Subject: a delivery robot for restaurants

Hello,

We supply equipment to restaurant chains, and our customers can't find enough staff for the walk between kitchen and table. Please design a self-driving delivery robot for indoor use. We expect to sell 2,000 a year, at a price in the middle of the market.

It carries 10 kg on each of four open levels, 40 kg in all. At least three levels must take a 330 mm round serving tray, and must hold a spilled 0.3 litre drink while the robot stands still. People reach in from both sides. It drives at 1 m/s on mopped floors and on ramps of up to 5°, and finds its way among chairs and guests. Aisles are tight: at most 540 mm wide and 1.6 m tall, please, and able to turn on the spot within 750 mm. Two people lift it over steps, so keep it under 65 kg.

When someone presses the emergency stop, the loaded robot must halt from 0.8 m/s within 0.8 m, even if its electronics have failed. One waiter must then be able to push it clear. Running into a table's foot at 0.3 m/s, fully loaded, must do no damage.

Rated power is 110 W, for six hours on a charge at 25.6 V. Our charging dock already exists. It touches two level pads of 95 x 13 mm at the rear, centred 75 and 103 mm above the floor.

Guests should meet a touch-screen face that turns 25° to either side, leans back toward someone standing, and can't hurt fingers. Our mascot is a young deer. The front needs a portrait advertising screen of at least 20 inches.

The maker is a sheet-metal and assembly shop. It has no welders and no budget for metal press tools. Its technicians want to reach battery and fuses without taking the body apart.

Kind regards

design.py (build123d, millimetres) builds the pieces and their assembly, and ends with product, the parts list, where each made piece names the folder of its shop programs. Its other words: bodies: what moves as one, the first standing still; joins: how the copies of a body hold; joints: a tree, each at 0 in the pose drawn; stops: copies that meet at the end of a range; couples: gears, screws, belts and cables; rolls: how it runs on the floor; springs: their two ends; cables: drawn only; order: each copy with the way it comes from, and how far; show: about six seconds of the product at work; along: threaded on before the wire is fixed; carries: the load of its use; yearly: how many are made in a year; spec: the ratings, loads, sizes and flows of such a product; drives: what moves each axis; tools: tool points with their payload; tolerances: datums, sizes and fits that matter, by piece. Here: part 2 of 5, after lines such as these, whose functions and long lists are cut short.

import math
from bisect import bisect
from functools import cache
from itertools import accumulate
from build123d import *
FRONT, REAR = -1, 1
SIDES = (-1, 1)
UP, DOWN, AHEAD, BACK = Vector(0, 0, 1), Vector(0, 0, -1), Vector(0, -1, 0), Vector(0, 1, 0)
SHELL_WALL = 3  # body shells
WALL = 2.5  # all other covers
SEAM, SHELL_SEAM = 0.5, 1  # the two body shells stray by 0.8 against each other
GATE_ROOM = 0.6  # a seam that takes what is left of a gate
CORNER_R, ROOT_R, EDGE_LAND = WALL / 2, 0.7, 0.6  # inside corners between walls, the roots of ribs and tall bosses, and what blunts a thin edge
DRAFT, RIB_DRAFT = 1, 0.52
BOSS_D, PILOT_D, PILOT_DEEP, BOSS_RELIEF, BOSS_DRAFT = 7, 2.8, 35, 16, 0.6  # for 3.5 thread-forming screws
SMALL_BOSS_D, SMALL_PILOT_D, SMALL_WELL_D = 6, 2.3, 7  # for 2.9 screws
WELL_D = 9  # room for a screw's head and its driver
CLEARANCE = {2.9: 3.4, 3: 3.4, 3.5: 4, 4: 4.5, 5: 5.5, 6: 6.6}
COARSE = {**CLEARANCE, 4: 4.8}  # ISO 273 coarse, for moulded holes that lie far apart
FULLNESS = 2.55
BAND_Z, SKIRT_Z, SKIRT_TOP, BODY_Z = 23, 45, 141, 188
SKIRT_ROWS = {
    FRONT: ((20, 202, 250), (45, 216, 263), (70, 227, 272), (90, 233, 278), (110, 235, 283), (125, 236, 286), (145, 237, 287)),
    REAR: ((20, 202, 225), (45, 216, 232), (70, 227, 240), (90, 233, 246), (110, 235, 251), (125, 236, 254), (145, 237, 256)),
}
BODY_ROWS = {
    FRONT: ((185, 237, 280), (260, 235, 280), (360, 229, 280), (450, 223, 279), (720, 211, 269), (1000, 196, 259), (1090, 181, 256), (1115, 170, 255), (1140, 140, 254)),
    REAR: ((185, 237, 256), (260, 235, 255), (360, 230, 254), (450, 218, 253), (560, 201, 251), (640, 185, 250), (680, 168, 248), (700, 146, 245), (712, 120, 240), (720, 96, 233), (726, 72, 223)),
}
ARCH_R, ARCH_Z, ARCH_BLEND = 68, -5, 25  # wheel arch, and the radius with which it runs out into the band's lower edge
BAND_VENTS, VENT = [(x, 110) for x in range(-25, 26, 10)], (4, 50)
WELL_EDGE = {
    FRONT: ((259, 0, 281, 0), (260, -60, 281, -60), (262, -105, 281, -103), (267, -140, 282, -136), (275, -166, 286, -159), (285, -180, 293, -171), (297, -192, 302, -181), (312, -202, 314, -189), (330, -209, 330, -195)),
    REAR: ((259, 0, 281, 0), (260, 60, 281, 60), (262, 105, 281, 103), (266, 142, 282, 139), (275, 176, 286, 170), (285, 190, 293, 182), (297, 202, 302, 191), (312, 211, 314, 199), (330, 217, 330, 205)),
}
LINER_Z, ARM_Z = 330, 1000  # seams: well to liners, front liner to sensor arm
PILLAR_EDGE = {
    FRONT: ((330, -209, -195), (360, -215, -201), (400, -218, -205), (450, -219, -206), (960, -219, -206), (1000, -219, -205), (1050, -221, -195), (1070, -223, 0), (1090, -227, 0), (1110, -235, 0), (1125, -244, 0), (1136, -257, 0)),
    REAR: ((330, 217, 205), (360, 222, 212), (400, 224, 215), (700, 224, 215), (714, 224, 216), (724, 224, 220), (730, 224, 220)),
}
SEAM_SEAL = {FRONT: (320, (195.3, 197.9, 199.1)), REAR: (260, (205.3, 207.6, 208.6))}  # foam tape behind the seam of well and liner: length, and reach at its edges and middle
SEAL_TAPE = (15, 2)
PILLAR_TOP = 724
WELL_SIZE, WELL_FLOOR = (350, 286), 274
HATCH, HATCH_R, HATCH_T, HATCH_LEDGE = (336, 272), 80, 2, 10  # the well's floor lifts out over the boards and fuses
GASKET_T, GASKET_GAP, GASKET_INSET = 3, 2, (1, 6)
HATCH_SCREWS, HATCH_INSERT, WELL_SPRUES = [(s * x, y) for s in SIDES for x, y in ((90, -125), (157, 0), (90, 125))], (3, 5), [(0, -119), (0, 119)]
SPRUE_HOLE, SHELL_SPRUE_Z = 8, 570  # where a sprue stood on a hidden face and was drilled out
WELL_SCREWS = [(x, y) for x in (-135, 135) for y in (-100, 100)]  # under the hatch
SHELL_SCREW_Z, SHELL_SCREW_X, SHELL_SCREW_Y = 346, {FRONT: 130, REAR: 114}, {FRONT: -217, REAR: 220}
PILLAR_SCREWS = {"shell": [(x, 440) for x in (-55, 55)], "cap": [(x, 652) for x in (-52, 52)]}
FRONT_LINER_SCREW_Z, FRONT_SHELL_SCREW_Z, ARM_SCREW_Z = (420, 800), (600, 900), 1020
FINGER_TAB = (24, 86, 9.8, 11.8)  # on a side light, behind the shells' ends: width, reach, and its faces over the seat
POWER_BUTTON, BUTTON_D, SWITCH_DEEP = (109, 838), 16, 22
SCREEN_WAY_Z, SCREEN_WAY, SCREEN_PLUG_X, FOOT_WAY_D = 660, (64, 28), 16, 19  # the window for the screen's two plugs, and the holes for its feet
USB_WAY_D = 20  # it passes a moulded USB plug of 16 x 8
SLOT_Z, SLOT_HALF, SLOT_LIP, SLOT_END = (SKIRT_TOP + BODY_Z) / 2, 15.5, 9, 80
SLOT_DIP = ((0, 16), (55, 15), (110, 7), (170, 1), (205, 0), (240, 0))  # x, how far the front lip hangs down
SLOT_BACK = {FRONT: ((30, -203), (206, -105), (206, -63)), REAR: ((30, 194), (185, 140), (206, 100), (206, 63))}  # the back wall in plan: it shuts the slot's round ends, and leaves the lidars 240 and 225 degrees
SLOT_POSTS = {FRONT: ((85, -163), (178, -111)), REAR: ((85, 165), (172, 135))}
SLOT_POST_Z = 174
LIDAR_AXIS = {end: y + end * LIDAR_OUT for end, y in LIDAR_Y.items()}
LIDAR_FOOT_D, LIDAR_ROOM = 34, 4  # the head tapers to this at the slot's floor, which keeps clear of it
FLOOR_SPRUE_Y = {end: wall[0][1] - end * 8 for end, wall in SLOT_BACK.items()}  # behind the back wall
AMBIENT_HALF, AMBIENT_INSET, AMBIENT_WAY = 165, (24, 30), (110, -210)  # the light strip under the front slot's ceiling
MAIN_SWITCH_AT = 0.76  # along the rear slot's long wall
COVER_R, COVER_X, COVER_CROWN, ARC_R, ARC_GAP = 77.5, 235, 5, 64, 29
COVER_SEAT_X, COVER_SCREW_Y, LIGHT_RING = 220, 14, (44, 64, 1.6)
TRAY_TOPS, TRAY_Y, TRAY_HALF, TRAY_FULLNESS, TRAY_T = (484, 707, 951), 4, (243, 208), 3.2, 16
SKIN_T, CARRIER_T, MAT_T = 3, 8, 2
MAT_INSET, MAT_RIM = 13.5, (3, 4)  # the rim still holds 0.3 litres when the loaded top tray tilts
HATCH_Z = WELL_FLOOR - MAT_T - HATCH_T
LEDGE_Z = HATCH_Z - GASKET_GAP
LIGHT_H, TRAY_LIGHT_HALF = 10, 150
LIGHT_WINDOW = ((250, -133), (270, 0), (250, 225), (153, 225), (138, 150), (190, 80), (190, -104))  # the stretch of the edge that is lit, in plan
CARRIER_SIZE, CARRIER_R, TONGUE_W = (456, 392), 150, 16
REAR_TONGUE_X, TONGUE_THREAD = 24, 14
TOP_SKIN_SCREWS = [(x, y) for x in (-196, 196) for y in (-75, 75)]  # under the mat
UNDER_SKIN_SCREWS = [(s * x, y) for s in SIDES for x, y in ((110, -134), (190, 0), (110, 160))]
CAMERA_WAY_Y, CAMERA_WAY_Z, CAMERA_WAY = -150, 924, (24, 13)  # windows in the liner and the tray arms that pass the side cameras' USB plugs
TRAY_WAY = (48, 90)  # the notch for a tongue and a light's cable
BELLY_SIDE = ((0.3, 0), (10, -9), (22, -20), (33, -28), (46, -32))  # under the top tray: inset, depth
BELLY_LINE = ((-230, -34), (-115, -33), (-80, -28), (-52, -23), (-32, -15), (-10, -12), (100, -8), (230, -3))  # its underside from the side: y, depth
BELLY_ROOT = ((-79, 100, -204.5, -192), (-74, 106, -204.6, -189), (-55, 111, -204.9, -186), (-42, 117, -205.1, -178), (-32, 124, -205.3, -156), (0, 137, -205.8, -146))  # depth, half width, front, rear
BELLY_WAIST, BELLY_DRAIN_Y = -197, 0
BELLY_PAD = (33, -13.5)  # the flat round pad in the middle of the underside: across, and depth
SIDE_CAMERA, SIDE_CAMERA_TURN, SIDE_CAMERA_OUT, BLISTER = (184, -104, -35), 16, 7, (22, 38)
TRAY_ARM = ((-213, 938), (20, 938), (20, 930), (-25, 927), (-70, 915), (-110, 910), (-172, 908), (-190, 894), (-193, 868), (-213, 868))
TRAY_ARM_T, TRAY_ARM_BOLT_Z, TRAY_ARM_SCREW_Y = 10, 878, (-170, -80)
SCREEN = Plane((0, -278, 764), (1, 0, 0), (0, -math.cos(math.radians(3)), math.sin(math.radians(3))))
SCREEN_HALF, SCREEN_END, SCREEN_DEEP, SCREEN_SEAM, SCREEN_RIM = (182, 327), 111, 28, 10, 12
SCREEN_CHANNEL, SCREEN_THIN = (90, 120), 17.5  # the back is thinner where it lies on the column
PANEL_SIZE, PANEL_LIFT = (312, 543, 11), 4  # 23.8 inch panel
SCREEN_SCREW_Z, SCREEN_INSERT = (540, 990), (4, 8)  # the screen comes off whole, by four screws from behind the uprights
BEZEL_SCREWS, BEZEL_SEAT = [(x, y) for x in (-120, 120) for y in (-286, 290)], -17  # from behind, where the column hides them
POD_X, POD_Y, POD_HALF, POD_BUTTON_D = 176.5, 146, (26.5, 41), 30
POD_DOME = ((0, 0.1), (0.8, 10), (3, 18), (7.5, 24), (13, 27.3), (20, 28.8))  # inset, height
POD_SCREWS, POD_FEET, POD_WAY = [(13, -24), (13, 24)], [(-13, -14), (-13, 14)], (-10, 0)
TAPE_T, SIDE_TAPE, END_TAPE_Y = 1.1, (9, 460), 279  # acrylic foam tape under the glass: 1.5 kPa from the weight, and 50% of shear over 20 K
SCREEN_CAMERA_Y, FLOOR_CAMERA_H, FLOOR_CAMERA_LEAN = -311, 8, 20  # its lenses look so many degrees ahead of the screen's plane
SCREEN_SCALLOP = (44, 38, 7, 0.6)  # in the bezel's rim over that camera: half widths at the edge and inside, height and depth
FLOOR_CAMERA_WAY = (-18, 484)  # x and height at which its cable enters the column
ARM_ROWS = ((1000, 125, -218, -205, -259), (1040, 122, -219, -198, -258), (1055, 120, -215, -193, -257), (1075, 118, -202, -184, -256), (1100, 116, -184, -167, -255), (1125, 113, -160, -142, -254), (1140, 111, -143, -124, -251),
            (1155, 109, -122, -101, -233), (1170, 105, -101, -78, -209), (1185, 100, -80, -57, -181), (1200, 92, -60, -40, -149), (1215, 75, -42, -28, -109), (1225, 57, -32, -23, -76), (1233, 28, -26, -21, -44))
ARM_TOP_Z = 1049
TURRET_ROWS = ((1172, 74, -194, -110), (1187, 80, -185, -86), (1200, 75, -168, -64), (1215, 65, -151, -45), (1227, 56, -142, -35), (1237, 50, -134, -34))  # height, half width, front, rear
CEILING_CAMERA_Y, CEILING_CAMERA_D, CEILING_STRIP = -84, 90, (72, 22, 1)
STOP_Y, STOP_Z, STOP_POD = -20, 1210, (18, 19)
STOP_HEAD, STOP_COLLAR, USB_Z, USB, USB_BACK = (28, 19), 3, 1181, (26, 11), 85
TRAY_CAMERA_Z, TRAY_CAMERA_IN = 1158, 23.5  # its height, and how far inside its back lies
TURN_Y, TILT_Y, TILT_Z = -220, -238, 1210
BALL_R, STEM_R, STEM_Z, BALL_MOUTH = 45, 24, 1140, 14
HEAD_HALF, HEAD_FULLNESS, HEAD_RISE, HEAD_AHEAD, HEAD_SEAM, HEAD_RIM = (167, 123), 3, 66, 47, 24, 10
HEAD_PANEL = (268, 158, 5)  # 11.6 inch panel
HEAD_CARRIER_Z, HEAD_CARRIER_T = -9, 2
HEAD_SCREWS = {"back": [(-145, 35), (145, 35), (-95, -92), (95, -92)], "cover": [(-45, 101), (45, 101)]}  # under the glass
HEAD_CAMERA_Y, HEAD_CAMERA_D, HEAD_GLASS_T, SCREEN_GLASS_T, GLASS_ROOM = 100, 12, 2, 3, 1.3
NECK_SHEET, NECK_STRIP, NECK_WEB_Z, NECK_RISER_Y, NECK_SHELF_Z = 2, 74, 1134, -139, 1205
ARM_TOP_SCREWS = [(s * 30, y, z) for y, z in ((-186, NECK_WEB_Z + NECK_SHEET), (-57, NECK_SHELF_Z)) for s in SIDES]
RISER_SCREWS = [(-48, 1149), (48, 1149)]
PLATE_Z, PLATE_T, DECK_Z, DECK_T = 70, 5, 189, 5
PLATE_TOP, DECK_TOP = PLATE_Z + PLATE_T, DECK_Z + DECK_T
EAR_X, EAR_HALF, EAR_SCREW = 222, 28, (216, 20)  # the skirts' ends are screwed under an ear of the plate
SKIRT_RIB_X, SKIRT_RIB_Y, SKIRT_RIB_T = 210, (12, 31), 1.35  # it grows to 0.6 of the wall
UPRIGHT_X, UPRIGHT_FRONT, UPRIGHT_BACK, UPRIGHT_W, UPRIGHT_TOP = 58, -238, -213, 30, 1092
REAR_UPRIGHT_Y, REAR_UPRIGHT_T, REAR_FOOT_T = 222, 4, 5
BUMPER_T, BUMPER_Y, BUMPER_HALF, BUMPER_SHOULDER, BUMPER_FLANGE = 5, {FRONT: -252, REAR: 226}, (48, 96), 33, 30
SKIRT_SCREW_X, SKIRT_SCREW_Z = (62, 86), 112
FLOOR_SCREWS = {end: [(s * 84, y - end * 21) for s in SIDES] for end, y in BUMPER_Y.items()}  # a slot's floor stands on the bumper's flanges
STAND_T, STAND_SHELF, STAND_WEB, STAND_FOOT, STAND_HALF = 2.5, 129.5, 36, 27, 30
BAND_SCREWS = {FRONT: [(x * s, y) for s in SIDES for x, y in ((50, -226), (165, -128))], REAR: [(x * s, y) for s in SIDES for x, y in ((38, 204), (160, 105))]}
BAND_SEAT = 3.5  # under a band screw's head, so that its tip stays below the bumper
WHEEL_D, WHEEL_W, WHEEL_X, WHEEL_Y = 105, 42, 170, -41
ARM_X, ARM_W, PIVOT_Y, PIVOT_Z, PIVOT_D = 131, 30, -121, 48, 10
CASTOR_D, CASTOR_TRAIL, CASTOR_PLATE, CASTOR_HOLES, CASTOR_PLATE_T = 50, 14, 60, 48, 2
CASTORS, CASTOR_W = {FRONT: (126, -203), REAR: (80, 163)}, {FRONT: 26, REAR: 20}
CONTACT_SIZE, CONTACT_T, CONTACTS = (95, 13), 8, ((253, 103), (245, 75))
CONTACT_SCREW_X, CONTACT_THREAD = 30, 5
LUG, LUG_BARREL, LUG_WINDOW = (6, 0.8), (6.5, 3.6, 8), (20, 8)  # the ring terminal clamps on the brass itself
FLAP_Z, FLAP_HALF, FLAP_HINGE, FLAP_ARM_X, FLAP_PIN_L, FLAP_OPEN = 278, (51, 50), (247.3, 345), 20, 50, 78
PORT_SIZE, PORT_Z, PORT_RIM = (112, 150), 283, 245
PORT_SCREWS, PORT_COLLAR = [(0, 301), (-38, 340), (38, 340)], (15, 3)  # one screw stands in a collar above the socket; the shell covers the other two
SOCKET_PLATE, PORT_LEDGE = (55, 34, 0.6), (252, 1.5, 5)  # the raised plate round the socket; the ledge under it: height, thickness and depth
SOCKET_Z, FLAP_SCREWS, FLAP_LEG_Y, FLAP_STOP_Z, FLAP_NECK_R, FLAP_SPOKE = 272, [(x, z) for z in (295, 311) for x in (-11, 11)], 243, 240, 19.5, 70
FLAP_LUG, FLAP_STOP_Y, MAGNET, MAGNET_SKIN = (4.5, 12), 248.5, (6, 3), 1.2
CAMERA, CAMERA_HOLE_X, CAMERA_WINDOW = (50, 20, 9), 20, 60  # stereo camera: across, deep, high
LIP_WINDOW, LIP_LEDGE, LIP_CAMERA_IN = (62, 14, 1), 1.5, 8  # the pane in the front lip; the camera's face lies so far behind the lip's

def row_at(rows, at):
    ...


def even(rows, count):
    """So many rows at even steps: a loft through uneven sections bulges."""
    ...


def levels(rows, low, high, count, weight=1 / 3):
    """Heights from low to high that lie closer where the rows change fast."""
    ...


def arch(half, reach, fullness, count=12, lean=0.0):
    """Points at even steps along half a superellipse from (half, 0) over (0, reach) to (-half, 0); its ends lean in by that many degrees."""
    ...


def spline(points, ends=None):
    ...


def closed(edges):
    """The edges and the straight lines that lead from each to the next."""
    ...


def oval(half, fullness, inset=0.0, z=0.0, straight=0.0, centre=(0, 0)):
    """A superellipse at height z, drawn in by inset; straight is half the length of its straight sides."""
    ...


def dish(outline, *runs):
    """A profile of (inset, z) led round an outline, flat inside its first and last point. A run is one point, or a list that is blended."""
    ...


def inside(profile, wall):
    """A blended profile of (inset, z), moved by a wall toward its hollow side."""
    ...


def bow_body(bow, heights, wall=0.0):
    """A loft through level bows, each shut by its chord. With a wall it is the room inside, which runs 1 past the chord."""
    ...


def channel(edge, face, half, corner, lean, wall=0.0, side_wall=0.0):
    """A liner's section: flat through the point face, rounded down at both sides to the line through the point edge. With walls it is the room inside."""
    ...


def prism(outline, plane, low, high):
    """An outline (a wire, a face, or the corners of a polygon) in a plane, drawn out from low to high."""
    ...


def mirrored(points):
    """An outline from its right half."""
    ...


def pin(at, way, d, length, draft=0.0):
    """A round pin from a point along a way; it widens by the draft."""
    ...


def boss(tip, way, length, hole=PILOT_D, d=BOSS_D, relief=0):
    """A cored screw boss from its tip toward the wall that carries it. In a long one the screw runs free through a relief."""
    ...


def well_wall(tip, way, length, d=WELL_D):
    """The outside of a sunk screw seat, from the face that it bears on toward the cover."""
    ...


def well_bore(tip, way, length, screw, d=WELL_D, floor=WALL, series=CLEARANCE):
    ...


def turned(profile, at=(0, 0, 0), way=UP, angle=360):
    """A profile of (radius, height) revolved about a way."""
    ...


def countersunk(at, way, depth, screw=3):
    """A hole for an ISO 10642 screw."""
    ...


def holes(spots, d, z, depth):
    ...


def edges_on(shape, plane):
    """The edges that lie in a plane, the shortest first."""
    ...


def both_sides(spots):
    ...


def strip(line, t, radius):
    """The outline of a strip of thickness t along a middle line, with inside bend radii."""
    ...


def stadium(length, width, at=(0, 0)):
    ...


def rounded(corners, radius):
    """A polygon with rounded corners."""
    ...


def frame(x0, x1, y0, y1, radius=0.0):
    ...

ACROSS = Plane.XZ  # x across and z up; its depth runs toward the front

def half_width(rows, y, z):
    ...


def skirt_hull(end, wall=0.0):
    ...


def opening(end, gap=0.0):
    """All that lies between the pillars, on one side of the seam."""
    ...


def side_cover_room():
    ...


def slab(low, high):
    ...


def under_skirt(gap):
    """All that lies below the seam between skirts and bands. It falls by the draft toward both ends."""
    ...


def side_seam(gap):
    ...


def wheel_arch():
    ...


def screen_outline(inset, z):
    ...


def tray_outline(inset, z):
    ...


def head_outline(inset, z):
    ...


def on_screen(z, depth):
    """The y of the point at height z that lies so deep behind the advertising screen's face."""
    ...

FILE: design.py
def make_charge_port(drilled=True):
    """The pocket behind the flap."""
    floor, (hinge_y, hinge_z), (ledge_z, ledge_t, ledge) = REAR_UPRIGHT_Y + REAR_UPRIGHT_T, FLAP_HINGE, PORT_LEDGE
    with BuildPart() as port:
        with BuildSketch(ACROSS.offset(-floor)):
            with Locations((0, PORT_Z)):
                RectangleRounded(PORT_SIZE[0] - 2, PORT_SIZE[1] - 2, 22)
        extrude(amount=floor - PORT_RIM, taper=-3)
        with BuildSketch(ACROSS.offset(-floor - WALL)):
            with Locations((0, PORT_Z)):
                RectangleRounded(PORT_SIZE[0] - 2 - 2 * WALL, PORT_SIZE[1] - 2 - 2 * WALL, 22 - WALL)
        extrude(amount=floor - PORT_RIM, taper=-3, mode=Mode.SUBTRACT)
        fillet(edges_on(port, ACROSS.offset(-floor - WALL)), CORNER_R)
        fillet(edges_on(port, ACROSS.offset(-floor)), CORNER_R + WALL)
        with BuildSketch(ACROSS.offset(-floor - WALL)):
            with Locations((0, SOCKET_Z)):
                RectangleRounded(*SOCKET_PLATE[:2], 5)
        extrude(amount=-SOCKET_PLATE[2])
        with BuildSketch(Plane.YZ):
            Polygon(*((floor + WALL + y, ledge_z + z) for z, y in mirrored([(ledge_t, -1), (ledge_t, 0), (ledge_t / 2, 0), (ledge_t / 2 - 0.1, ledge)])), align=None)
            fillet(vertices().group_by(Axis.X)[1].sort_by(Axis.Y)[1:3], ROOT_R)
        extrude(amount=PORT_SIZE[0] / 2 - 2, both=True)
        add(turned(frame(PORT_COLLAR[0] / 2 - 1.5, PORT_COLLAR[0] / 2, 0, PORT_COLLAR[1]), (0, floor + WALL, PORT_SCREWS[0][1]), BACK))
        for side in SIDES:
            with BuildSketch(ACROSS.offset(-floor - 1)):
                with Locations((side * (FLAP_ARM_X + 0.4 + FLAP_LUG[0] / 2), hinge_z)):
                    Rectangle(*FLAP_LUG)
            extrude(amount=floor + 1 - hinge_y - 3, taper=BOSS_DRAFT)
        add(pin((0, FLAP_STOP_Y, FLAP_STOP_Z), AHEAD, MAGNET[0] + 3.5, FLAP_STOP_Y - floor - 1, BOSS_DRAFT))
        add(pin((0, FLAP_STOP_Y - MAGNET_SKIN, FLAP_STOP_Z), AHEAD, MAGNET[0] + 0.2, FLAP_STOP_Y - floor, BOSS_DRAFT), mode=Mode.SUBTRACT)
        add(prism(frame(-FLAP_ARM_X - 0.3, FLAP_ARM_X + 0.3, hinge_z - 21, hinge_z), ACROSS, -floor - 5, -floor + 1), mode=Mode.SUBTRACT)
        add([pin((x, floor - 1, z), BACK, d, 5) for x, z, d in [(0, SOCKET_Z, 20.2), *((x, z, CLEARANCE[4]) for x, z in PORT_SCREWS)]], mode=Mode.SUBTRACT)
        if drilled:
            add(pin((-30, *FLAP_HINGE), (1, 0, 0), 3, 60), mode=Mode.SUBTRACT)
    return port.part


# ---------------------------------------------------------------- liners and well


def liner_body(end, heights, wall=0.0):
    sections = []
    half = lambda z: half_width(BODY_ROWS[end], row_at(PILLAR_EDGE[end], z)[0], z) - 1
    for z in heights:
        edge, face = row_at(PILLAR_EDGE[end], z)
        lean = row_at(PILLAR_EDGE[end], z + 0.5)[1] - row_at(PILLAR_EDGE[end], z - 0.5)[1]
        sections.append(channel(Vector(0, edge - end * SEAM, z), Vector(0, face, z), half(z), min(14, half(z) / 2), 0.2, wall * math.hypot(1, lean), wall * math.hypot(1, half(z + 0.2) / 0.4 - half(z - 0.2) / 0.4)))
    return Solid.make_loft(sections)


def carrier_z(top):
    return top - TRAY_T + SKIN_T


def tray_bolt_z(top):
    return carrier_z(top) + CARRIER_T / 2


def make_front_liner(drilled=True):
    heights = [LINER_Z + SEAM / 2 + (ARM_Z - LINER_Z - SEAM) * k / 29 for k in range(30)]
    seats = [((s * UPRIGHT_X, UPRIGHT_BACK, z), 4) for s in SIDES for z in FRONT_LINER_SCREW_Z] + [((s * SHELL_SCREW_X[FRONT], SHELL_SCREW_Y[FRONT], SHELL_SCREW_Z), 3.5) for s in SIDES]
    with BuildPart() as room:
        add(liner_body(FRONT, heights, WALL))
        add([well_wall(seat, BACK, 30) for seat, _ in seats], mode=Mode.SUBTRACT)
    with BuildPart() as liner:
        add(liner_body(FRONT, heights))
        add(room.part, mode=Mode.SUBTRACT)
        add([well_wall(seat, BACK, 8) for seat, _ in seats[-2:]])
        add([well_bore(seat, BACK, 30, screw, series=COARSE) for seat, screw in seats], mode=Mode.SUBTRACT)
        with BuildSketch(ACROSS.offset(195)):
            with Locations(both_sides([(sum(TRAY_WAY) / 2, tray_bolt_z(top)) for top in TRAY_TOPS])):
                RectangleRounded(TRAY_WAY[1] - TRAY_WAY[0], CARRIER_T + 2, 1)
            with Locations(both_sides([(UPRIGHT_X, TRAY_ARM[-1][1] - 1)])):
                Rectangle(TRAY_ARM_T + 2, TRAY_ARM[0][1] - TRAY_ARM[-1][1] + 1, align=(Align.CENTER, Align.MIN))
            with Locations((0, CAMERA_WAY_Z)):
                RectangleRounded(*CAMERA_WAY, 3)
            with Locations(both_sides([(UPRIGHT_X, z) for z in SCREEN_SCREW_Z])):
                Circle(WELL_D / 2)
            with Locations(POWER_BUTTON):
                Circle(BUTTON_D / 2 + 0.1)
        extrude(amount=17, mode=Mode.SUBTRACT)
        if drilled:
            add(pin((0, -200, tray_bolt_z(TRAY_TOPS[1])), AHEAD, SPRUE_HOLE, 12), mode=Mode.SUBTRACT)
    return liner.part


def make_rear_liner():
    outline = [(z, 2 * half_width(BODY_ROWS[REAR], row_at(PILLAR_EDGE[REAR], z)[0], z)) for z in range(LINER_Z, PILLAR_TOP + 1, 2)]
    heights = lambda top: levels(outline, LINER_Z + SEAM / 2, top, 32)
    seats = [(x, REAR_UPRIGHT_Y, z) for spots in PILLAR_SCREWS.values() for x, z in spots] + [(s * SHELL_SCREW_X[REAR], SHELL_SCREW_Y[REAR], SHELL_SCREW_Z) for s in SIDES]
    with BuildPart() as room:
        add(liner_body(REAR, heights(PILLAR_TOP - WALL), WALL))
        add([well_wall(seat, AHEAD, 20) for seat in seats], mode=Mode.SUBTRACT)
    with BuildPart() as liner:
        add(liner_body(REAR, heights(PILLAR_TOP)))
        add(room.part, mode=Mode.SUBTRACT)
        add([well_wall(seat, AHEAD, 4) for seat in seats[-2:]])
        add([well_bore(seat, AHEAD, 20, 3.5) for seat in seats], mode=Mode.SUBTRACT)
        with BuildSketch(ACROSS.offset(-205)):
            with Locations(both_sides([(REAR_TONGUE_X, tray_bolt_z(top)) for top in TRAY_TOPS[:2]])):
                RectangleRounded(TONGUE_W + 2, CARRIER_T + 2, 1)
        extrude(amount=-16, mode=Mode.SUBTRACT)
    return liner.part


def well_body(wall=0.0):
    sections = []
    for z, y, face_z, face_y in even([*WELL_EDGE[FRONT][::-1], *WELL_EDGE[REAR][1:]], 37):
        edge, face = Vector(0, y, z - SEAM / 2 * (z > LINER_Z - 1)), Vector(0, face_y, face_z - SEAM / 2 * (z > LINER_Z - 1))
        low = (LINER_Z - z) / (LINER_Z - WELL_EDGE[FRONT][0][0])
        half = half_width(BODY_ROWS[FRONT if y < 0 else REAR], y, z) - 1
        sections.append(channel(edge + (face - edge).normalized() * 0.7, face, half, 14 + 8 * low, 0.2 + 0.8 * low**3, wall, wall))
    return Solid.make_loft(sections)


def well_outline(inset, z):
    return oval((WELL_SIZE[0] / 2, WELL_SIZE[1] / 2), 4.5, inset, z)


def hatch_outline(inset):
    return rounded(frame(inset - HATCH[0] / 2, HATCH[0] / 2 - inset, inset - HATCH[1] / 2, HATCH[1] / 2 - inset), HATCH_R - inset)


def make_well(drilled=True):
    floor, seats, (thread, insert) = LEDGE_Z, [(x, y, DECK_TOP) for x, y in WELL_SCREWS], HATCH_INSERT
    with BuildPart() as pan:
        add(dish(well_outline, (3, floor - SHELL_WALL), (-3.3, 280.7)))
        add([well_wall(seat, UP, floor - 1 - DECK_TOP, 11) for seat in seats])
        add([pin((x, y, HATCH_Z - insert - 5), UP, 8, insert + 2, DRAFT) for x, y in HATCH_SCREWS])
    with BuildPart() as window:
        with BuildSketch(Plane.XY.offset(floor)):
            add(hatch_outline(HATCH_LEDGE))
            for r, spots in ((12, WELL_SCREWS), (8, HATCH_SCREWS), (10, WELL_SPRUES)):
                with Locations(spots):
                    Circle(r, mode=Mode.SUBTRACT)
        extrude(amount=-SHELL_WALL)
    with BuildPart() as well:
        add(well_body())
        add(well_body(SHELL_WALL), mode=Mode.SUBTRACT)
        add(pan.part)
        shoulder = well.edges(Select.NEW).sort_by(SortBy.LENGTH)[-2:]
        add(dish(well_outline, (5, floor), (-4, 290)), mode=Mode.SUBTRACT)
        add([well_bore(seat, UP, floor - DECK_TOP, 4, 11, series=COARSE) for seat in seats], mode=Mode.SUBTRACT)
        add(window.part, mode=Mode.SUBTRACT)
        add(holes(HATCH_SCREWS, 8, floor, GASKET_GAP))
        add(holes(HATCH_SCREWS, thread + 1, HATCH_Z - insert - 3, insert + 3), mode=Mode.SUBTRACT)
        fillet([*shoulder, *edges_on(well, Plane.XY.offset(floor))[-2:]], SHELL_WALL / 2)
        fillet(edges_on(well, Plane.XY.offset(floor - SHELL_WALL))[-2:], 1.5 * SHELL_WALL)
        fillet([edge for edge in edges_on(well, Plane.XY.offset(floor - SHELL_WALL)).filter_by(GeomType.CIRCLE) if edge.is_closed], ROOT_R)
        if drilled:
            add(holes(WELL_SPRUES, SPRUE_HOLE, floor - 4, 5), mode=Mode.SUBTRACT)
    return well.part


def make_hatch():
    with BuildPart() as hatch:
        extrude(hatch_outline(0), HATCH_T, UP)
        add([countersunk((x, y, HATCH_T), DOWN, HATCH_T) for x, y in HATCH_SCREWS], mode=Mode.SUBTRACT)
    return hatch.part


def make_hatch_gasket():
    """Closed-cell foam, as thick as it is cut. It runs round each screw too."""
    with BuildPart() as gasket:
        with BuildSketch():
            add(hatch_outline(GASKET_INSET[0]))
            add(hatch_outline(GASKET_INSET[1]), mode=Mode.SUBTRACT)
            with Locations(HATCH_SCREWS):
                Circle(8)
                Circle(4.5, mode=Mode.SUBTRACT)
        extrude(amount=GASKET_T, dir=UP)
    return gasket.part


def make_seam_seal(end):
    """As it is stuck across the seam, on both pieces."""
    (length, reaches), (wide, t) = SEAM_SEAL[end], SEAL_TAPE
    face = [(end * y, LINER_Z + k * wide / 2) for k, y in enumerate(reaches, -1)]
    with BuildPart() as seal:
        add(prism([*face, *((y + end * t, z) for y, z in face[::-1])], Plane.YZ, -length / 2, length / 2))
    return seal.part


def make_well_mat():
    with BuildPart() as mat:
        extrude(Face(well_outline(6, 0)), MAT_T, UP)
    return mat.part


# ---------------------------------------------------------------- sensor arm


def arm_under_body(top, wall=0.0):
    sections = []
    for z in levels(ARM_ROWS, ARM_Z + SEAM / 2, top, 26):
        (half, seam, under, _), below, above = row_at(ARM_ROWS, z), row_at(ARM_ROWS, z - 0.5), row_at(ARM_ROWS, z + 0.5)
        sections.append(channel(Vector(0, seam + SEAM, z), Vector(0, under, z), half, min(18, half / 2), 0.2, wall * math.hypot(1, above[2] - below[2]), wall * math.hypot(1, above[0] - below[0])))
    return Solid.make_loft(sections)


def stop_pod(wall):
    return ACROSS * dish(lambda inset, z: oval(STOP_POD, 3, inset, z, centre=(0, STOP_Z)), [(wall + 2, wall - STOP_Y), (wall + 0.6, wall + 0.7 - STOP_Y), (wall, wall + 3 - STOP_Y)], (wall - 2, 75))


def make_arm_underside():
    top = ARM_ROWS[-1][0]
    seats = [((s * UPRIGHT_X, UPRIGHT_BACK, ARM_SCREW_Z), 16) for s in SIDES] + [((x, NECK_RISER_Y + NECK_SHEET / 2, z), 45) for x, z in RISER_SCREWS]
    in_wall = spline([(row_at(ARM_ROWS, z)[2] - 1.8, z) for z in range(1180, 1236, 5)])
    with BuildPart() as room:
        add(arm_under_body(top - WALL, WALL))
        add([well_wall(seat, BACK, length) for seat, length in seats], mode=Mode.SUBTRACT)
    with BuildPart() as shell:
        add(arm_under_body(top))
        add(stop_pod(0) & prism(closed([in_wall, Edge.make_line((0, 1235), (0, 1180))]), Plane.YZ, -40, 40))
        add(room.part, mode=Mode.SUBTRACT)
        add(stop_pod(WALL), mode=Mode.SUBTRACT)
        add([well_wall(seat, BACK, 16) for seat, _ in seats[-2:]])
        fillet([root for root in shell.edges().filter_by(GeomType.BSPLINE) if root.is_closed], ROOT_R)
        add([well_bore(seat, BACK, length, 4) for seat, length in seats], mode=Mode.SUBTRACT)
        add(pin((0, STOP_Y + 1, STOP_Z), AHEAD, BUTTON_D + 0.2, 6), mode=Mode.SUBTRACT)
        add([prism(stadium(CAMERA_WINDOW + 4, 12, (0, TRAY_CAMERA_Z)), ACROSS, 60, 125), prism(stadium(*USB, (0, USB_Z)), ACROSS, 40, 85)], mode=Mode.SUBTRACT)
    return shell.part


def arm_bow(z):
    half, seam, _, top = row_at(ARM_ROWS, z)
    return [Vector(x, seam - y, z) for x, y in arch(half, seam - top, 2.4, 12, 3)]


def turret(wall=0.0):
    rows = even(TURRET_ROWS, 8)
    drop = (MAT_T + WALL) * bool(wall)
    return Solid.make_loft([oval((half, (rear - front) / 2), 2, 0.4 * wall, z - drop, centre=(0, (front + rear) / 2)) for z, half, front, rear in rows])


def make_arm_top():
    top = ARM_ROWS[-1][0]
    with BuildPart() as room:
        add(bow_body(arm_bow, levels(ARM_ROWS, ARM_TOP_Z, top - 3, 22), WALL))
        add(turret(WALL))
        add([boss(tip, UP, 60, relief=relief) for tip, relief in zip(ARM_TOP_SCREWS, (BOSS_RELIEF, BOSS_RELIEF, 0, 0))], mode=Mode.SUBTRACT)
    with BuildPart() as shell:
        add(bow_body(arm_bow, levels(ARM_ROWS, ARM_TOP_Z, top, 22)))
        add(turret())
        add(room.part, mode=Mode.SUBTRACT)
        add(opening(FRONT, -SEAM), mode=Mode.INTERSECT)
        crown = TURRET_ROWS[-1][0]
        add([pin((0, CEILING_CAMERA_Y, crown - MAT_T), UP, CEILING_CAMERA_D + 0.4, 5), pin((0, CEILING_CAMERA_Y, crown - 8), UP, 38, 10)], mode=Mode.SUBTRACT)
        add(pin((0, TURN_Y, STEM_Z - 5), UP, 2 * STEM_R + 1, 60, BOSS_DRAFT), mode=Mode.SUBTRACT)
        fillet(edges_on(shell, Plane.XY.offset(crown - MAT_T))[-1], CORNER_R)
    return shell.part


# ---------------------------------------------------------------- skirts, bands and lidar slots


def plinth(y, z, wall):
    """The flat that carries a dock contact."""
    return ACROSS * Solid.make_loft([Pos(0, z, depth) * stadium(CONTACT_SIZE[0] + grow, CONTACT_SIZE[1] + grow) for depth, grow in ((wall - y, 2 - 2 * wall), (22 - y, 5 - 2 * wall))])


def ear_screws(end):
    return both_sides([(EAR_SCREW[0], end * EAR_SCREW[1])])


def skirt_rib(end, side):
    """A short level rib inside the skirt's end, for its screw. A slide forms its thick end"""
    def section(y):
        grow = (y - EAR_SCREW[1] - 3) * math.tan(math.radians(RIB_DRAFT))
        return Wire.make_polygon([(side * x, end * y, z) for x, z in frame(SKIRT_RIB_X - grow, 250, PLATE_Z - SKIRT_RIB_T - grow, PLATE_Z + grow)])

    return Solid.make_loft([section(y) for y in SKIRT_RIB_Y], ruled=True)

def make_skirt(end, drilled):
    with BuildPart() as room:
        add(skirt_hull(end, WALL))
        if end == REAR:
            add([plinth(y, z, WALL) for y, z in CONTACTS])
        add([boss((s * x, BUMPER_Y[end], SKIRT_SCREW_Z), BACK * end, 45) for s in SIDES for x in SKIRT_SCREW_X], mode=Mode.SUBTRACT)
        add([skirt_rib(end, s) for s in SIDES], mode=Mode.SUBTRACT)
    with BuildPart() as skirt:
        add(skirt_hull(end))
        if end == REAR:
            add([plinth(y, z, 0) for y, z in CONTACTS])
        add(room.part, mode=Mode.SUBTRACT)
        top = spline([(x, SKIRT_TOP - SEAM - row_at(SLOT_DIP, abs(x))[0] * (end == FRONT)) for x in range(-240, 241, 15)])
        add(prism(closed([top, Edge.make_line((240, 160), (-240, 160))]), ACROSS, -300, 300), mode=Mode.SUBTRACT)
        add([under_skirt(SEAM / 2), *side_cover_room(), side_seam(SEAM), wheel_arch()], mode=Mode.SUBTRACT)
        if end == REAR:
            add([pin((s * CONTACT_SCREW_X, y - 4, z), BACK, CLEARANCE[3], 5) for y, z in CONTACTS for s in SIDES], mode=Mode.SUBTRACT)
            add([prism(stadium(*LUG_WINDOW, (0, z)), ACROSS, -y - 1, 4 - y) for y, z in CONTACTS], mode=Mode.SUBTRACT)
        if drilled:
            add(holes(ear_screws(end), CLEARANCE[4], PLATE_Z - WALL, WALL + 1), mode=Mode.SUBTRACT)
    return skirt.part


def make_front_skirt(drilled=True):
    return make_skirt(FRONT, drilled)


def make_rear_skirt(drilled=True):
    return make_skirt(REAR, drilled)


def make_band(end):
    seats = [(x, y, PLATE_Z) for x, y in BAND_SCREWS[end]]
    with BuildPart() as band:
        add(skirt_hull(end) & (under_skirt(-SEAM / 2) - slab(-1, BAND_Z)))
        add(skirt_hull(end, WALL) & slab(BAND_Z + WALL, SKIRT_Z + 5), mode=Mode.SUBTRACT)
        fillet(edges_on(band, Plane.XY.offset(BAND_Z + WALL))[-1], CORNER_R)
        add([well_wall(seat, DOWN, PLATE_Z - BAND_Z - 1) for seat in seats])
        fillet(edges_on(band, Plane.XY.offset(BAND_Z + WALL)).filter_by(GeomType.CIRCLE), ROOT_R)
        add([well_bore(seat, DOWN, PLATE_Z - BAND_Z, 4, floor=BAND_SEAT, series=COARSE) for seat in seats], mode=Mode.SUBTRACT)
        with BuildSketch(Plane.YZ):
            with Locations((0, BAND_Z - 2)):
                Rectangle(4 * ARCH_R, 2 * ARCH_BLEND, align=(Align.CENTER, Align.MAX))
            with Locations((0, ARCH_Z)):
                Circle(ARCH_R)
            fillet([corner for corner in vertices() if abs(corner.Y - BAND_Z + 2) < 0.01 and abs(corner.X) < ARCH_R], ARCH_BLEND)
        extrude(amount=250, both=True, mode=Mode.SUBTRACT)
        with BuildSketch(Plane.XY.offset(BAND_Z)):
            with Locations(both_sides([CASTORS[end]])):
                Circle(CASTOR_TRAIL + CASTOR_D / 2 + 5)
            if end == FRONT:
                inner, outer = ARM_X - ARM_W / 2 - 4, WHEEL_X + WHEEL_W / 2 + 4
                with Locations(both_sides([((inner + outer) / 2, WHEEL_Y)])):
                    RectangleRounded(outer - inner, WHEEL_D + 6, 6)
            else:
                with Locations(BAND_VENTS):
                    SlotOverall(VENT[1], VENT[0], 90)
        extrude(amount=WALL + 0.01, mode=Mode.SUBTRACT)
    return band.part


def make_front_band():
    return make_band(FRONT)


def make_rear_band():
    return make_band(REAR)


def slot_lip(end, way):
    """The bevelled lip of a lidar slot's floor (way 1) or ceiling (way -1), which turns up into the slot's round ends; and the edge of the plate behind it."""
    rows, rim, radius = (SKIRT_ROWS[end], SKIRT_TOP, SLOT_Z - SKIRT_TOP) if way > 0 else (BODY_ROWS[end], BODY_Z, BODY_Z - SLOT_Z)
    start = (half_width(rows, SLOT_END, rim), SLOT_END)
    path = [Vector(x, end * y, rim) for x, y in even([start, *(p for p in arch(*row_at(rows, rim), FULLNESS, 40, DRAFT) if p[1] > SLOT_END + 5), (-start[0], SLOT_END)], 33)]

    def section(p, up, inward, dip=0.0):
        p = p - up * dip + inward * 0.06 * dip
        q = p + up * (radius - SLOT_HALF + dip) + inward * (SLOT_LIP + 0.85 * dip)
        land = [p + inward * (EDGE_LAND - 0.05), p + (q - p) * (EDGE_LAND / (q - p).dot(inward))]
        knee, heel = q + inward - up * WALL, p + inward * 3.6
        blend = Edge.make_bezier(knee + inward * CORNER_R, knee, knee + (heel - knee).normalized() * CORNER_R)
        corners = [blend @ 1, heel, *land, q, q + inward * 13, q + inward * 12.8 - up * WALL, blend @ 0]
        return Wire([*(Edge.make_line(a, b) for a, b in zip(corners, corners[1:])), blend]), q + inward * 9

    def bend(side):
        ups = [Vector(0, end * math.sin(a), way * math.cos(a)) for a in (math.radians(k * 88.5 / 4) for k in range(5))]
        spots = [Vector(0, end * SLOT_END, SLOT_Z) - up * radius for up in ups]
        return [section(p + Vector(side * half_width(rows, p.Y, rim), 0, 0), up, Vector(-side, 0, 0))[0] for p, up in zip(spots, ups)]

    middle = []
    for k, p in enumerate(path):
        inward = Vector(-math.copysign(1, p.X), 0, 0) if k in (0, len(path) - 1) else UP.cross(path[k + 1] - path[k - 1]).normalized() * end
        middle.append(section(p, UP * way, inward, row_at(SLOT_DIP, abs(p.X))[0] * (end == FRONT and way > 0)))
    runs = [bend(1), [wire for wire, _ in middle], bend(-1)]
    faces = [face for run in runs for face in Shell.make_loft(run).faces()]
    return Solid(Shell([*faces, Face(runs[0][-1]), Face(runs[2][-1])])), [(p.X, p.Y) for _, p in middle]


def slot_plate(end, edge, low):
    """Floor or ceiling of a slot, from its lip to behind the back wall."""
    (x0, y0), (x1, y1) = SLOT_BACK[end][:2]
    back = [(x0, y0 - end * 16), (x1 - 16, y1 - end * 14), (196, end * (SLOT_END + 0.5))]
    front = spline([(x, end * max(abs(y), SLOT_END + 0.5)) for x, y in edge])
    corners = [(-x, y) for x, y in back[::-1]] + back
    return prism(closed([front, *(Edge.make_line(a, b) for a, b in zip(corners, corners[1:]))]), Plane.XY, low, low + WALL)


def lip_plane():
    """In the middle of the front lip, which looks 43 degrees upward. A camera's 58 degrees from there take in a table's edge from 0.2 m, and a seat from 0.1 m."""
    dip, reach = SLOT_DIP[0][1], row_at(SKIRT_ROWS[FRONT], SKIRT_TOP)[1]
    foot = Vector(0, 0.06 * dip - reach, SKIRT_TOP - dip)
    slope = Vector(0, SLOT_LIP + 0.85 * dip, SLOT_Z - SLOT_HALF - foot.Z)
    return Plane(foot + slope * 0.55, (1, 0, 0), Vector(1, 0, 0).cross(slope))


def lip_window_seat():
    """The bevelled recess for the pane, and the opening in its floor."""
    (long, wide, t), lip = LIP_WINDOW, lip_plane()
    recess = Solid.make_loft([lip.offset(z) * stadium(long + grow, wide + grow) for z, grow in ((-t, 0.2), (t, 0.2 + 4.8 * t))], ruled=True)
    through = Solid.make_loft([Pos(0, 0, z) * (lip.offset(-t) * stadium(long - 2 * LIP_LEDGE - 0.04 * z, wide - 2 * LIP_LEDGE - 0.04 * z)) for z in (-5, 0.5)], ruled=True)
    return [recess, through]


def make_lip_window():
    with BuildPart() as pane:
        with BuildSketch():
            SlotOverall(*LIP_WINDOW[:2])
        extrude(amount=-LIP_WINDOW[2])
    return pane.part


def make_slot_floor(end, drilled):
    lip, edge = slot_lip(end, 1)
    top = SLOT_Z - SLOT_HALF + 0.4
    with BuildPart() as floor:
        add(lip)
        add(slot_plate(end, edge, top - WALL))
        add([boss((x, y, STAND_SHELF), UP, top - 1 - STAND_SHELF) for x, y in FLOOR_SCREWS[end]])
        add(pin((0, LIDAR_AXIS[end], top - 4), UP, LIDAR_FOOT_D + 2 * LIDAR_ROOM, 6), mode=Mode.SUBTRACT)
        if end == FRONT:
            add(lip_window_seat(), mode=Mode.SUBTRACT)
        if drilled:
            add(pin((0, FLOOR_SPRUE_Y[end], top - 4), UP, SPRUE_HOLE, 6), mode=Mode.SUBTRACT)
    return floor.part


def make_front_slot_floor(drilled=True):
    return make_slot_floor(FRONT, drilled)


def make_rear_slot_floor(drilled=True):
    return make_slot_floor(REAR, drilled)


def main_switch_plane():
    a, b = (Vector(*p, SLOT_Z) for p in SLOT_BACK[REAR][:2])
    out = UP.cross(b - a).normalized()
    return Plane(origin=a + (b - a) * MAIN_SWITCH_AT + out * 1.2, x_dir=b - a, z_dir=out)


def make_slot_ceiling(end, drilled):
    lip, edge = slot_lip(end, -1)
    under, foot = SLOT_Z + SLOT_HALF - 0.4, SLOT_Z - SLOT_HALF + 0.6
    line = mirrored(SLOT_BACK[end][::-1])
    wall = Solid.make_loft([Pos(0, 0, z) * strip(line, t, 20 - t / 2) for z, t in ((foot, 1.9), (under + WALL, 2.6))], ruled=True)
    with BuildPart() as ceiling:
        add(wall)
        add(slot_plate(end, edge, under))
        fillet([root for root in edges_on(ceiling, Plane.XY.offset(under)) if wall.distance_to(root @ 0.5) < 0.01], CORNER_R)
        add(lip)
        for x, y in both_sides(SLOT_POSTS[end]):
            add([pin((x, y, SLOT_POST_Z), UP, BOSS_D, under + 1 - SLOT_POST_Z, BOSS_DRAFT), pin((x, y, DECK_Z), DOWN, BOSS_D, DECK_Z - under - 2, BOSS_DRAFT)])
        add([pin((x, y, DECK_Z), DOWN, PILOT_D, DECK_Z - SLOT_POST_Z + 1, -BOSS_DRAFT) for x, y in both_sides(SLOT_POSTS[end])], mode=Mode.SUBTRACT)
        if end == FRONT:
            add(pin((*AMBIENT_WAY, under - 1), UP, 12, 5), mode=Mode.SUBTRACT)
        if drilled:
            add(pin((0, LIDAR_AXIS[end], under - 1), UP, SPRUE_HOLE, 5), mode=Mode.SUBTRACT)
    return ceiling.part


def make_front_slot_ceiling(drilled=True):
    return make_slot_ceiling(FRONT, drilled)


def make_rear_slot_ceiling(drilled=True):
    with BuildPart() as ceiling:
        add(make_slot_ceiling(REAR, drilled))
        if drilled:
            switch = main_switch_plane()
            add(pin(switch.origin + switch.z_dir, -switch.z_dir, BUTTON_D + 0.5, 5), mode=Mode.SUBTRACT)
    return ceiling.part


def cover_height(r):
    """The side cover's crown above its seat."""
    return COVER_X - COVER_SEAT_X + COVER_CROWN * (1 - (r / COVER_R) ** 2)


def make_side_cover():
    wall, spots = 2.2, [(s * COVER_SCREW_Y, 0) for s in SIDES]
    with BuildPart() as cover:
        with BuildSketch(Plane.XZ):
            with BuildLine():
                for drop in (0, wall):
                    ThreePointArc(*((r, cover_height(r) - drop) for r in (0, COVER_R / 2, COVER_R)))
                for r in (0, COVER_R):
                    Line((r, cover_height(r)), (r, cover_height(r) - wall))
            make_face()
        revolve(axis=Axis.Z)
        with BuildSketch():
            Circle(ARC_R - GATE_ROOM)
            Rectangle(2 * COVER_R + 2, 2 * ARC_GAP)
            with Locations(both_sides([(SLOT_END, 0)])):
                Circle(SLOT_Z - SKIRT_TOP - 0.5, mode=Mode.SUBTRACT)
        extrude(amount=30, mode=Mode.INTERSECT)
        add([pin((x, y, 2), UP, BOSS_D, cover_height(x) - 3, BOSS_DRAFT) for x, y in spots])
        add([pin((x, y, 2), UP, PILOT_D, cover_height(x) - 2 - wall, -BOSS_DRAFT) for x, y in spots], mode=Mode.SUBTRACT)
    return cover.part


def make_side_light():
    """The light guide whose two arcs show round the side cover. A tab at its top backs the ends of both body shells."""
    crest, rim, under = cover_height(ARC_R), cover_height(COVER_R), 11.5
    wide, reach, low, high = FINGER_TAB
    with BuildPart() as light:
        add(turned([(5, 0), (5, 2), (33, 2), (60, under + 2), (ARC_R, under + 2), (ARC_R + 0.1, crest), (COVER_R - 0.3, rim), (COVER_R - 0.1, high), (COVER_R - 2.1, high), (COVER_R - 2.3, rim - 1.8), (ARC_R + 2.1, crest - 2.2), (ARC_R + 2, under), (60.5, under), (33.5, 0)]))
        with BuildSketch(Plane.XY.offset(high)):
            Circle(reach)
            Circle(COVER_R - 2.1, mode=Mode.SUBTRACT)
            Rectangle(wide, 2 * reach, align=(Align.CENTER, Align.MIN), mode=Mode.INTERSECT)
        extrude(amount=low - high, taper=DRAFT)
        with BuildSketch():
            with Locations(both_sides([(COVER_R, 0)])):
                Rectangle(60, 2 * ARC_GAP + 0.4)
        extrude(amount=20, taper=-BOSS_DRAFT, mode=Mode.SUBTRACT)
        add(holes(both_sides([(COVER_SCREW_Y, 0)]), CLEARANCE[3.5], -1, 4), mode=Mode.SUBTRACT)
    return light.part


# ---------------------------------------------------------------- trays


def light_window(side, top, shrink=0.0):
    outline = Wire.make_polygon([(side * x, y) for x, y in LIGHT_WINDOW])
    return Solid.make_loft([Pos(0, 0, z) * outline.offset_2d(-shrink - 0.03 * (z + 2), Kind.INTERSECTION) for z in (-1, top)], ruled=True)


def make_tray_skin(rear_tongues=True, drilled=True):
    under = SKIN_T + CARRIER_T
    with BuildPart() as skin:
        add(dish(tray_outline, (10.8, under), (9.5, TRAY_T - WALL), (2.9, TRAY_T - WALL), (2.4, 0), (0, 0), [(0.3, TRAY_T - 3), (1.2, TRAY_T - 0.9), (3.3, TRAY_T)], (10.5, TRAY_T), (12.5, TRAY_T - MAT_T)))
        fillet(edges_on(skin, Plane.XY.offset(TRAY_T - WALL)), CORNER_R)
        add([light_window(side, LIGHT_H) for side in SIDES], mode=Mode.SUBTRACT)
        notches = [(*TRAY_WAY, FRONT)] + [(REAR_TONGUE_X - TONGUE_W / 2 - 1, REAR_TONGUE_X + TONGUE_W / 2 + 1, REAR)] * rear_tongues
        add([prism([(s * (a - 0.5), -1), (s * (b + 0.5), -1), (s * b, under + 0.3), (s * a, under + 0.3)], ACROSS, -end * 200, -end * 215) for a, b, end in notches for s in SIDES], mode=Mode.SUBTRACT)
        if drilled:
            add([countersunk((x, y, TRAY_T - MAT_T), DOWN, 4) for x, y in TOP_SKIN_SCREWS], mode=Mode.SUBTRACT)
    return skin.part


def make_top_tray_skin(drilled=True):
    return make_tray_skin(False, drilled)


def make_tray_bottom(drilled=True):
    with BuildPart() as bottom:
        add(dish(tray_outline, (2.9, 0), (2.8, SKIN_T)))
        if drilled:
            add([countersunk((x, y, 0), UP, 4) for x, y in UNDER_SKIN_SCREWS], mode=Mode.SUBTRACT)
    return bottom.part


def make_diffuser(side):
    """Its inner rib lies behind the tray skin's skirt."""
    top, rib = LIGHT_H - SEAM / 2, TRAY_T - WALL - CORNER_R
    section = [(2.5, 0), (0, 0), (0.25, top), (2.9, top), (3, rib), (4.7, rib), (4.9, SKIN_T + 0.1), (2.6, SKIN_T + 0.1), (2.5, 0)]
    rings = [tray_outline(*point) for point in section]
    with BuildPart() as diffuser:
        add(Solid(Shell([face for a, b in zip(rings, rings[1:]) for face in Shell.make_loft([a, b], ruled=True).faces()])))
        add(light_window(side, TRAY_T, 0.15), mode=Mode.INTERSECT)
    return diffuser.part


def make_left_diffuser():
    return make_diffuser(1)


def make_right_diffuser():
    return make_diffuser(-1)


def make_tray_mat():
    wide, high = MAT_RIM
    with BuildPart() as mat:
        add(dish(tray_outline, (MAT_INSET, 0), (MAT_INSET + 0.5, MAT_T + high), (MAT_INSET + wide - 0.5, MAT_T + high), (MAT_INSET + wide + 1, MAT_T)))
    return mat.part


def blister_place(side):
    return Location((side * SIDE_CAMERA[0], *SIDE_CAMERA[1:]), (0, 0, -side * SIDE_CAMERA_TURN + 90 * (1 - side)))


def root_section(z, half, front, rear):
    """Nearly flat toward the column, and round toward the rear."""
    bows = [[Vector(s * x, BELLY_WAIST + s * y, z) for x, y in arch(half, abs(end - BELLY_WAIST), 2.6)] for s, end in ((1, rear), (-1, front))]
    return closed([spline(bow, [bow[1] - bow[0], bow[-1] - bow[-2]]) for bow in bows])


def belly_body(wall=0.0):
    """Under the top tray: a shallow bowl that thins toward the rear, the root on the column, a round pad, and a blister for each side camera."""
    side = inside(BELLY_SIDE, wall) if wall else list(BELLY_SIDE)
    line = spline([(y, z + wall) for y, z in even(BELLY_LINE, 16)])
    root = [(z + wall * (z < -1) * (1 - 0.5 * k / 13), half - wall, front + wall, rear - wall) for k, (z, half, front, rear) in enumerate(even(BELLY_ROOT, 14))]
    blister = dish(lambda inset, z: oval(BLISTER, 5, inset, z), (wall, wall), (wall * 1.1 - 12, -SIDE_CAMERA[2] - 2))
    with BuildPart() as body:
        add(dish(tray_outline, side))
        add(prism(closed([line, Edge.make_line((230, -60), (-230, -60))]), Plane.YZ, -260, 260), mode=Mode.SUBTRACT)
        add(Solid.make_loft([root_section(*row) for row in root]))
        add([blister_place(s) * blister for s in SIDES])
        add(pin((0, BELLY_DRAIN_Y, BELLY_PAD[1] + wall), UP, BELLY_PAD[0] - 2 * wall, 6, 5))
    return body.part


def side_camera_window(side):
    x, y, z = SIDE_CAMERA
    return Solid.make_loft([Plane.YZ.offset(side * (x + out)) * stadium(CAMERA[0] + grow, 7 + grow, (y - 6, z + WALL + CAMERA[2] / 2)) for out, grow in ((5, 0), (125, 5))])


def make_belly(finished=True):
    seats = [(x, y, SKIN_T) for x, y in UNDER_SKIN_SCREWS]
    with BuildPart() as room:
        add(belly_body(WALL))
        fillet(edges_on(room, Plane.XY.offset(BELLY_ROOT[0][0] + WALL)) + edges_on(room, ACROSS.offset(-BELLY_WAIST)), CORNER_R)
        fillet(edges_on(room, Plane.XY.offset(SIDE_CAMERA[2] + WALL)) + edges_on(room, Plane.XY.offset(BELLY_PAD[1] + WALL)).filter_by(GeomType.CIRCLE), CORNER_R)
        add([well_wall(seat, DOWN, 40, SMALL_WELL_D) for seat in seats], mode=Mode.SUBTRACT)
    with BuildPart() as belly:
        add(belly_body())
        add(room.part, mode=Mode.SUBTRACT)
        add([well_wall(seat, DOWN, SKIN_T, SMALL_WELL_D) for seat in seats])
        add([pin((x, y, z - WALL), DOWN, SMALL_WELL_D, 45, BOSS_DRAFT) for x, y, z in seats], mode=Mode.SUBTRACT)
        foot = TRAY_ARM[-1][1] - TRAY_TOPS[2] + TRAY_T - 1
        slots = ((-UPRIGHT_X, foot, 12), (0, CAMERA_WAY_Z - CAMERA_WAY[1] / 2 - TRAY_TOPS[2] + TRAY_T, 7.5), (UPRIGHT_X, foot, 12))  # their edges lean 5 degrees
        add([prism([(x - 6, z), (x + 6, z), (x + mouth, 1), (x - mouth, 1)], ACROSS, 198, 215) for x, z, mouth in slots], mode=Mode.SUBTRACT)
        add([blister_place(s) * countersunk((SIDE_CAMERA_OUT, y, 0), UP, 4) for s in SIDES for y in (-CAMERA_HOLE_X, CAMERA_HOLE_X)], mode=Mode.SUBTRACT)
        if finished:
            add([*(side_camera_window(s) for s in SIDES), pin((0, BELLY_DRAIN_Y, 0), DOWN, SPRUE_HOLE, 20)], mode=Mode.SUBTRACT)
            add(holes(UNDER_SKIN_SCREWS, CLEARANCE[3], SKIN_T - WALL, WALL), mode=Mode.SUBTRACT)
    return belly.part


# ---------------------------------------------------------------- advertising screen


def bezel_body(outline, rim, ledge, deep):
    """A bezel: rounded rim, a ledge for the glass, and a wall that runs back to the seam."""
    return dish(outline, (rim + 0.2, -ledge), (rim, 0), [(5, 0), (1.8, -1.2), (0.5, -4.5)], (0, -deep), (WALL, -deep), (WALL + 0.4, -5), (5, -WALL), (rim - WALL, -WALL), (rim - WALL + 0.3, -ledge - WALL))


def screen_camera_notch():
    return prism([(-26, -4.5), (26, -4.5), (26.5, -SCREEN_SEAM), (26, -13.5), (-26, -13.5), (-26.5, -SCREEN_SEAM)], ACROSS, SCREEN_HALF[1] - 6, SCREEN_HALF[1] + 2)


def screen_scallop():
    (wide, narrow, high, deep), edge = SCREEN_SCALLOP, -SCREEN_HALF[1]
    sunk = dish(screen_outline, (SCREEN_RIM, -deep), [(5.1, -deep), (2.2, -1.2 - deep), (0.5 + deep, -4.5)], (0.5 + deep, -6))
    return prism(mirrored([(wide + 1, edge - 1), (narrow, edge + high)]), Plane.XY, -4, 1) - sunk


def make_screen_bezel():
    seats, ledge = [(x, y, BEZEL_SEAT) for x, y in BEZEL_SCREWS], SCREEN_GLASS_T + TAPE_T
    with BuildPart() as bezel:
        add(bezel_body(screen_outline, SCREEN_RIM, ledge, SCREEN_SEAM))
        add([pin(seat, UP, BOSS_D, -BEZEL_SEAT - ledge - 1, BOSS_DRAFT) for seat in seats])
        add([pin(seat, UP, PILOT_D, -BEZEL_SEAT - ledge - 1.8, -BOSS_DRAFT) for seat in seats], mode=Mode.SUBTRACT)
        add(prism(frame(-PANEL_SIZE[0] / 2 - 1, PANEL_SIZE[0] / 2 + 1, PANEL_LIFT - PANEL_SIZE[1] / 2 - 1, PANEL_LIFT + PANEL_SIZE[1] / 2 + 1, 2), Plane.XY, -7, -1), mode=Mode.SUBTRACT)
        add([screen_camera_notch(), screen_scallop()], mode=Mode.SUBTRACT)
    return bezel.part


def make_end_tape():
    """It fills the ledge beyond one end of the panel."""
    with BuildPart() as tape:
        with BuildSketch():
            add(Face(screen_outline(SCREEN_RIM + GLASS_ROOM + 1, 0)))
            with Locations((0, END_TAPE_Y)):
                Rectangle(2 * SCREEN_HALF[0], SCREEN_END, align=(Align.CENTER, Align.MIN), mode=Mode.INTERSECT)
        extrude(amount=TAPE_T, dir=UP)
    return tape.part


def screen_feet():
    """Where the screen's four screws meet the uprights, in the screen's coordinates."""
    return [SCREEN.to_local_coords(Vector(s * UPRIGHT_X, UPRIGHT_FRONT, z)) for z in SCREEN_SCREW_Z for s in SIDES]


def screen_foot_way():
    return SCREEN.to_local_coords(SCREEN.origin + AHEAD)


def pod_place(side):
    return Location((side * POD_X, POD_Y, -SCREEN_DEEP / 2), (0, 0, 90 * (1 - side)))


def screen_back_body(wall=0.0):
    side = [(0, -SCREEN_SEAM), (1.2, -17), (5, -24), (SCREEN_RIM, -SCREEN_DEEP)]
    channel_line = [(SCREEN_CHANNEL[0] + 0.2 * wall, wall - SCREEN_THIN), (SCREEN_CHANNEL[1] + 0.2 * wall + 3, wall - SCREEN_DEEP - 1)]
    return dish(screen_outline, [(inset, max(z, wall - SCREEN_DEEP)) for inset, z in (inside(side, wall) if wall else side)][:-1] + [(SCREEN_RIM + 0.3 * wall, wall - SCREEN_DEEP)]).cut(prism(mirrored(channel_line), ACROSS, -340, 340))


def make_screen_back(drilled=True):
    """Its feet are cored along the pull, and drilled square to the uprights for their inserts."""
    seats, (thread, insert) = [(x, y, BEZEL_SEAT) for x, y in BEZEL_SCREWS], SCREEN_INSERT
    with BuildPart() as room:
        add(screen_back_body(WALL))
        add([well_wall(seat, DOWN, 20) for seat in seats], mode=Mode.SUBTRACT)
    with BuildPart() as back:
        add(screen_back_body())
        add(room.part, mode=Mode.SUBTRACT)
        add([well_wall(foot + DOWN, UP, -foot.Z - SCREEN_THIN + 2) for foot in screen_feet()])
        add(SCREEN.to_local_coords(prism(frame(-100, 100, 500, 1010), ACROSS, -UPRIGHT_FRONT - 4, -UPRIGHT_FRONT)), mode=Mode.SUBTRACT)
        add([well_bore(foot + screen_foot_way() * insert / 2 + DOWN * insert / 2, UP, 50, 3.5, floor=insert) for foot in screen_feet()], mode=Mode.SUBTRACT)
        add([well_bore(seat, DOWN, 20, 3.5) for seat in seats], mode=Mode.SUBTRACT)
        add(screen_camera_notch(), mode=Mode.SUBTRACT)
        add([countersunk((s * CAMERA_HOLE_X, SCREEN_CAMERA_Y, -SCREEN_THIN), UP, 4) for s in SIDES], mode=Mode.SUBTRACT)
        add([pod_place(s) * pin((x, y, -SCREEN_DEEP / 2 - 1), UP, d, 5) for s in SIDES for x, y, d in [(*POD_WAY, 5), *((x, y, CLEARANCE[3]) for x, y in POD_FEET)]], mode=Mode.SUBTRACT)
        with BuildSketch(Plane.XY.offset(-SCREEN_THIN - 1)):
            with Locations((0, screen_way_y())):
                RectangleRounded(*SCREEN_WAY, 6)
            with Locations((FLOOR_CAMERA_WAY[0], screen_way_y(FLOOR_CAMERA_WAY[1]))):
                Circle(USB_WAY_D / 2)
        extrude(amount=5, mode=Mode.SUBTRACT)
        if drilled:
            add(pin((0, 0, -SCREEN_THIN - 1), UP, SPRUE_HOLE, 5), mode=Mode.SUBTRACT)
            add([pin(foot - screen_foot_way(), screen_foot_way(), thread + 1, insert + 2) for foot in screen_feet()], mode=Mode.SUBTRACT)
    return back.part


def screen_way_y(z=SCREEN_WAY_Z):
    return SCREEN.to_local_coords(Vector(0, on_screen(z, SCREEN_THIN), z)).Y


def make_pod(way):
    """Half of a button pod: the front (way 1) or the back (way -1). The screen's edge lies between the two."""
    outline = lambda inset, z: oval(POD_HALF, 3, inset, way * z)
    out, edge = UP * way, SCREEN_HALF[0] - POD_X + 0.3
    with BuildPart() as room:
        add(dish(outline, inside(POD_DOME, 2)))
        if way > 0:
            add([boss((x, y, 0.1), out, 30, SMALL_PILOT_D, SMALL_BOSS_D) for x, y in POD_SCREWS], mode=Mode.SUBTRACT)
        else:
            add([well_wall((x, y, -0.1), out, 30, SMALL_WELL_D) for x, y in POD_SCREWS], mode=Mode.SUBTRACT)
            add([boss((x, y, -SCREEN_DEEP / 2 + 1), out, 20, SMALL_PILOT_D, SMALL_BOSS_D) for x, y in POD_FEET], mode=Mode.SUBTRACT)
    with BuildPart() as pod:
        add(dish(outline, list(POD_DOME)))
        add(room.part, mode=Mode.SUBTRACT)
        add(prism([(edge + 0.3, 0), (edge, way * SCREEN_DEEP / 2), (-40, way * SCREEN_DEEP / 2), (-40, 0)], ACROSS, -50, 50), mode=Mode.SUBTRACT)
        add(pin((POD_HALF[0] - 8, 0, 0), (1, 0, 0), POD_BUTTON_D, 10), mode=Mode.SUBTRACT)
        if way < 0:
            add([well_bore((x, y, -0.1), out, 30, 3, SMALL_WELL_D) for x, y in POD_SCREWS], mode=Mode.SUBTRACT)
    return pod.part


def make_pod_front():
    return make_pod(1)


def make_pod_back():
    return make_pod(-1)


# ---------------------------------------------------------------- head and neck covers


def make_head_bezel():
    seats = [(x, y, HEAD_CARRIER_Z) for spots in HEAD_SCREWS.values() for x, y in spots]
    with BuildPart() as bezel:
        add(bezel_body(head_outline, HEAD_RIM, HEAD_GLASS_T, HEAD_SEAM - 0.2))
        add([well_wall(seat, UP, -HEAD_CARRIER_Z - 3, 8) for seat in seats])
        add([well_bore(seat, UP, 10, 3.5, 8) for seat in seats], mode=Mode.SUBTRACT)
        add(prism(frame(-HEAD_PANEL[0] / 2 - 1, HEAD_PANEL[0] / 2 + 1, -HEAD_PANEL[1] / 2 - 1, HEAD_PANEL[1] / 2 + 1, 2), Plane.XY, -6, -1), mode=Mode.SUBTRACT)
        add(pin((0, HEAD_CAMERA_Y, -6), UP, HEAD_CAMERA_D + 0.2, 5), mode=Mode.SUBTRACT)
    return bezel.part
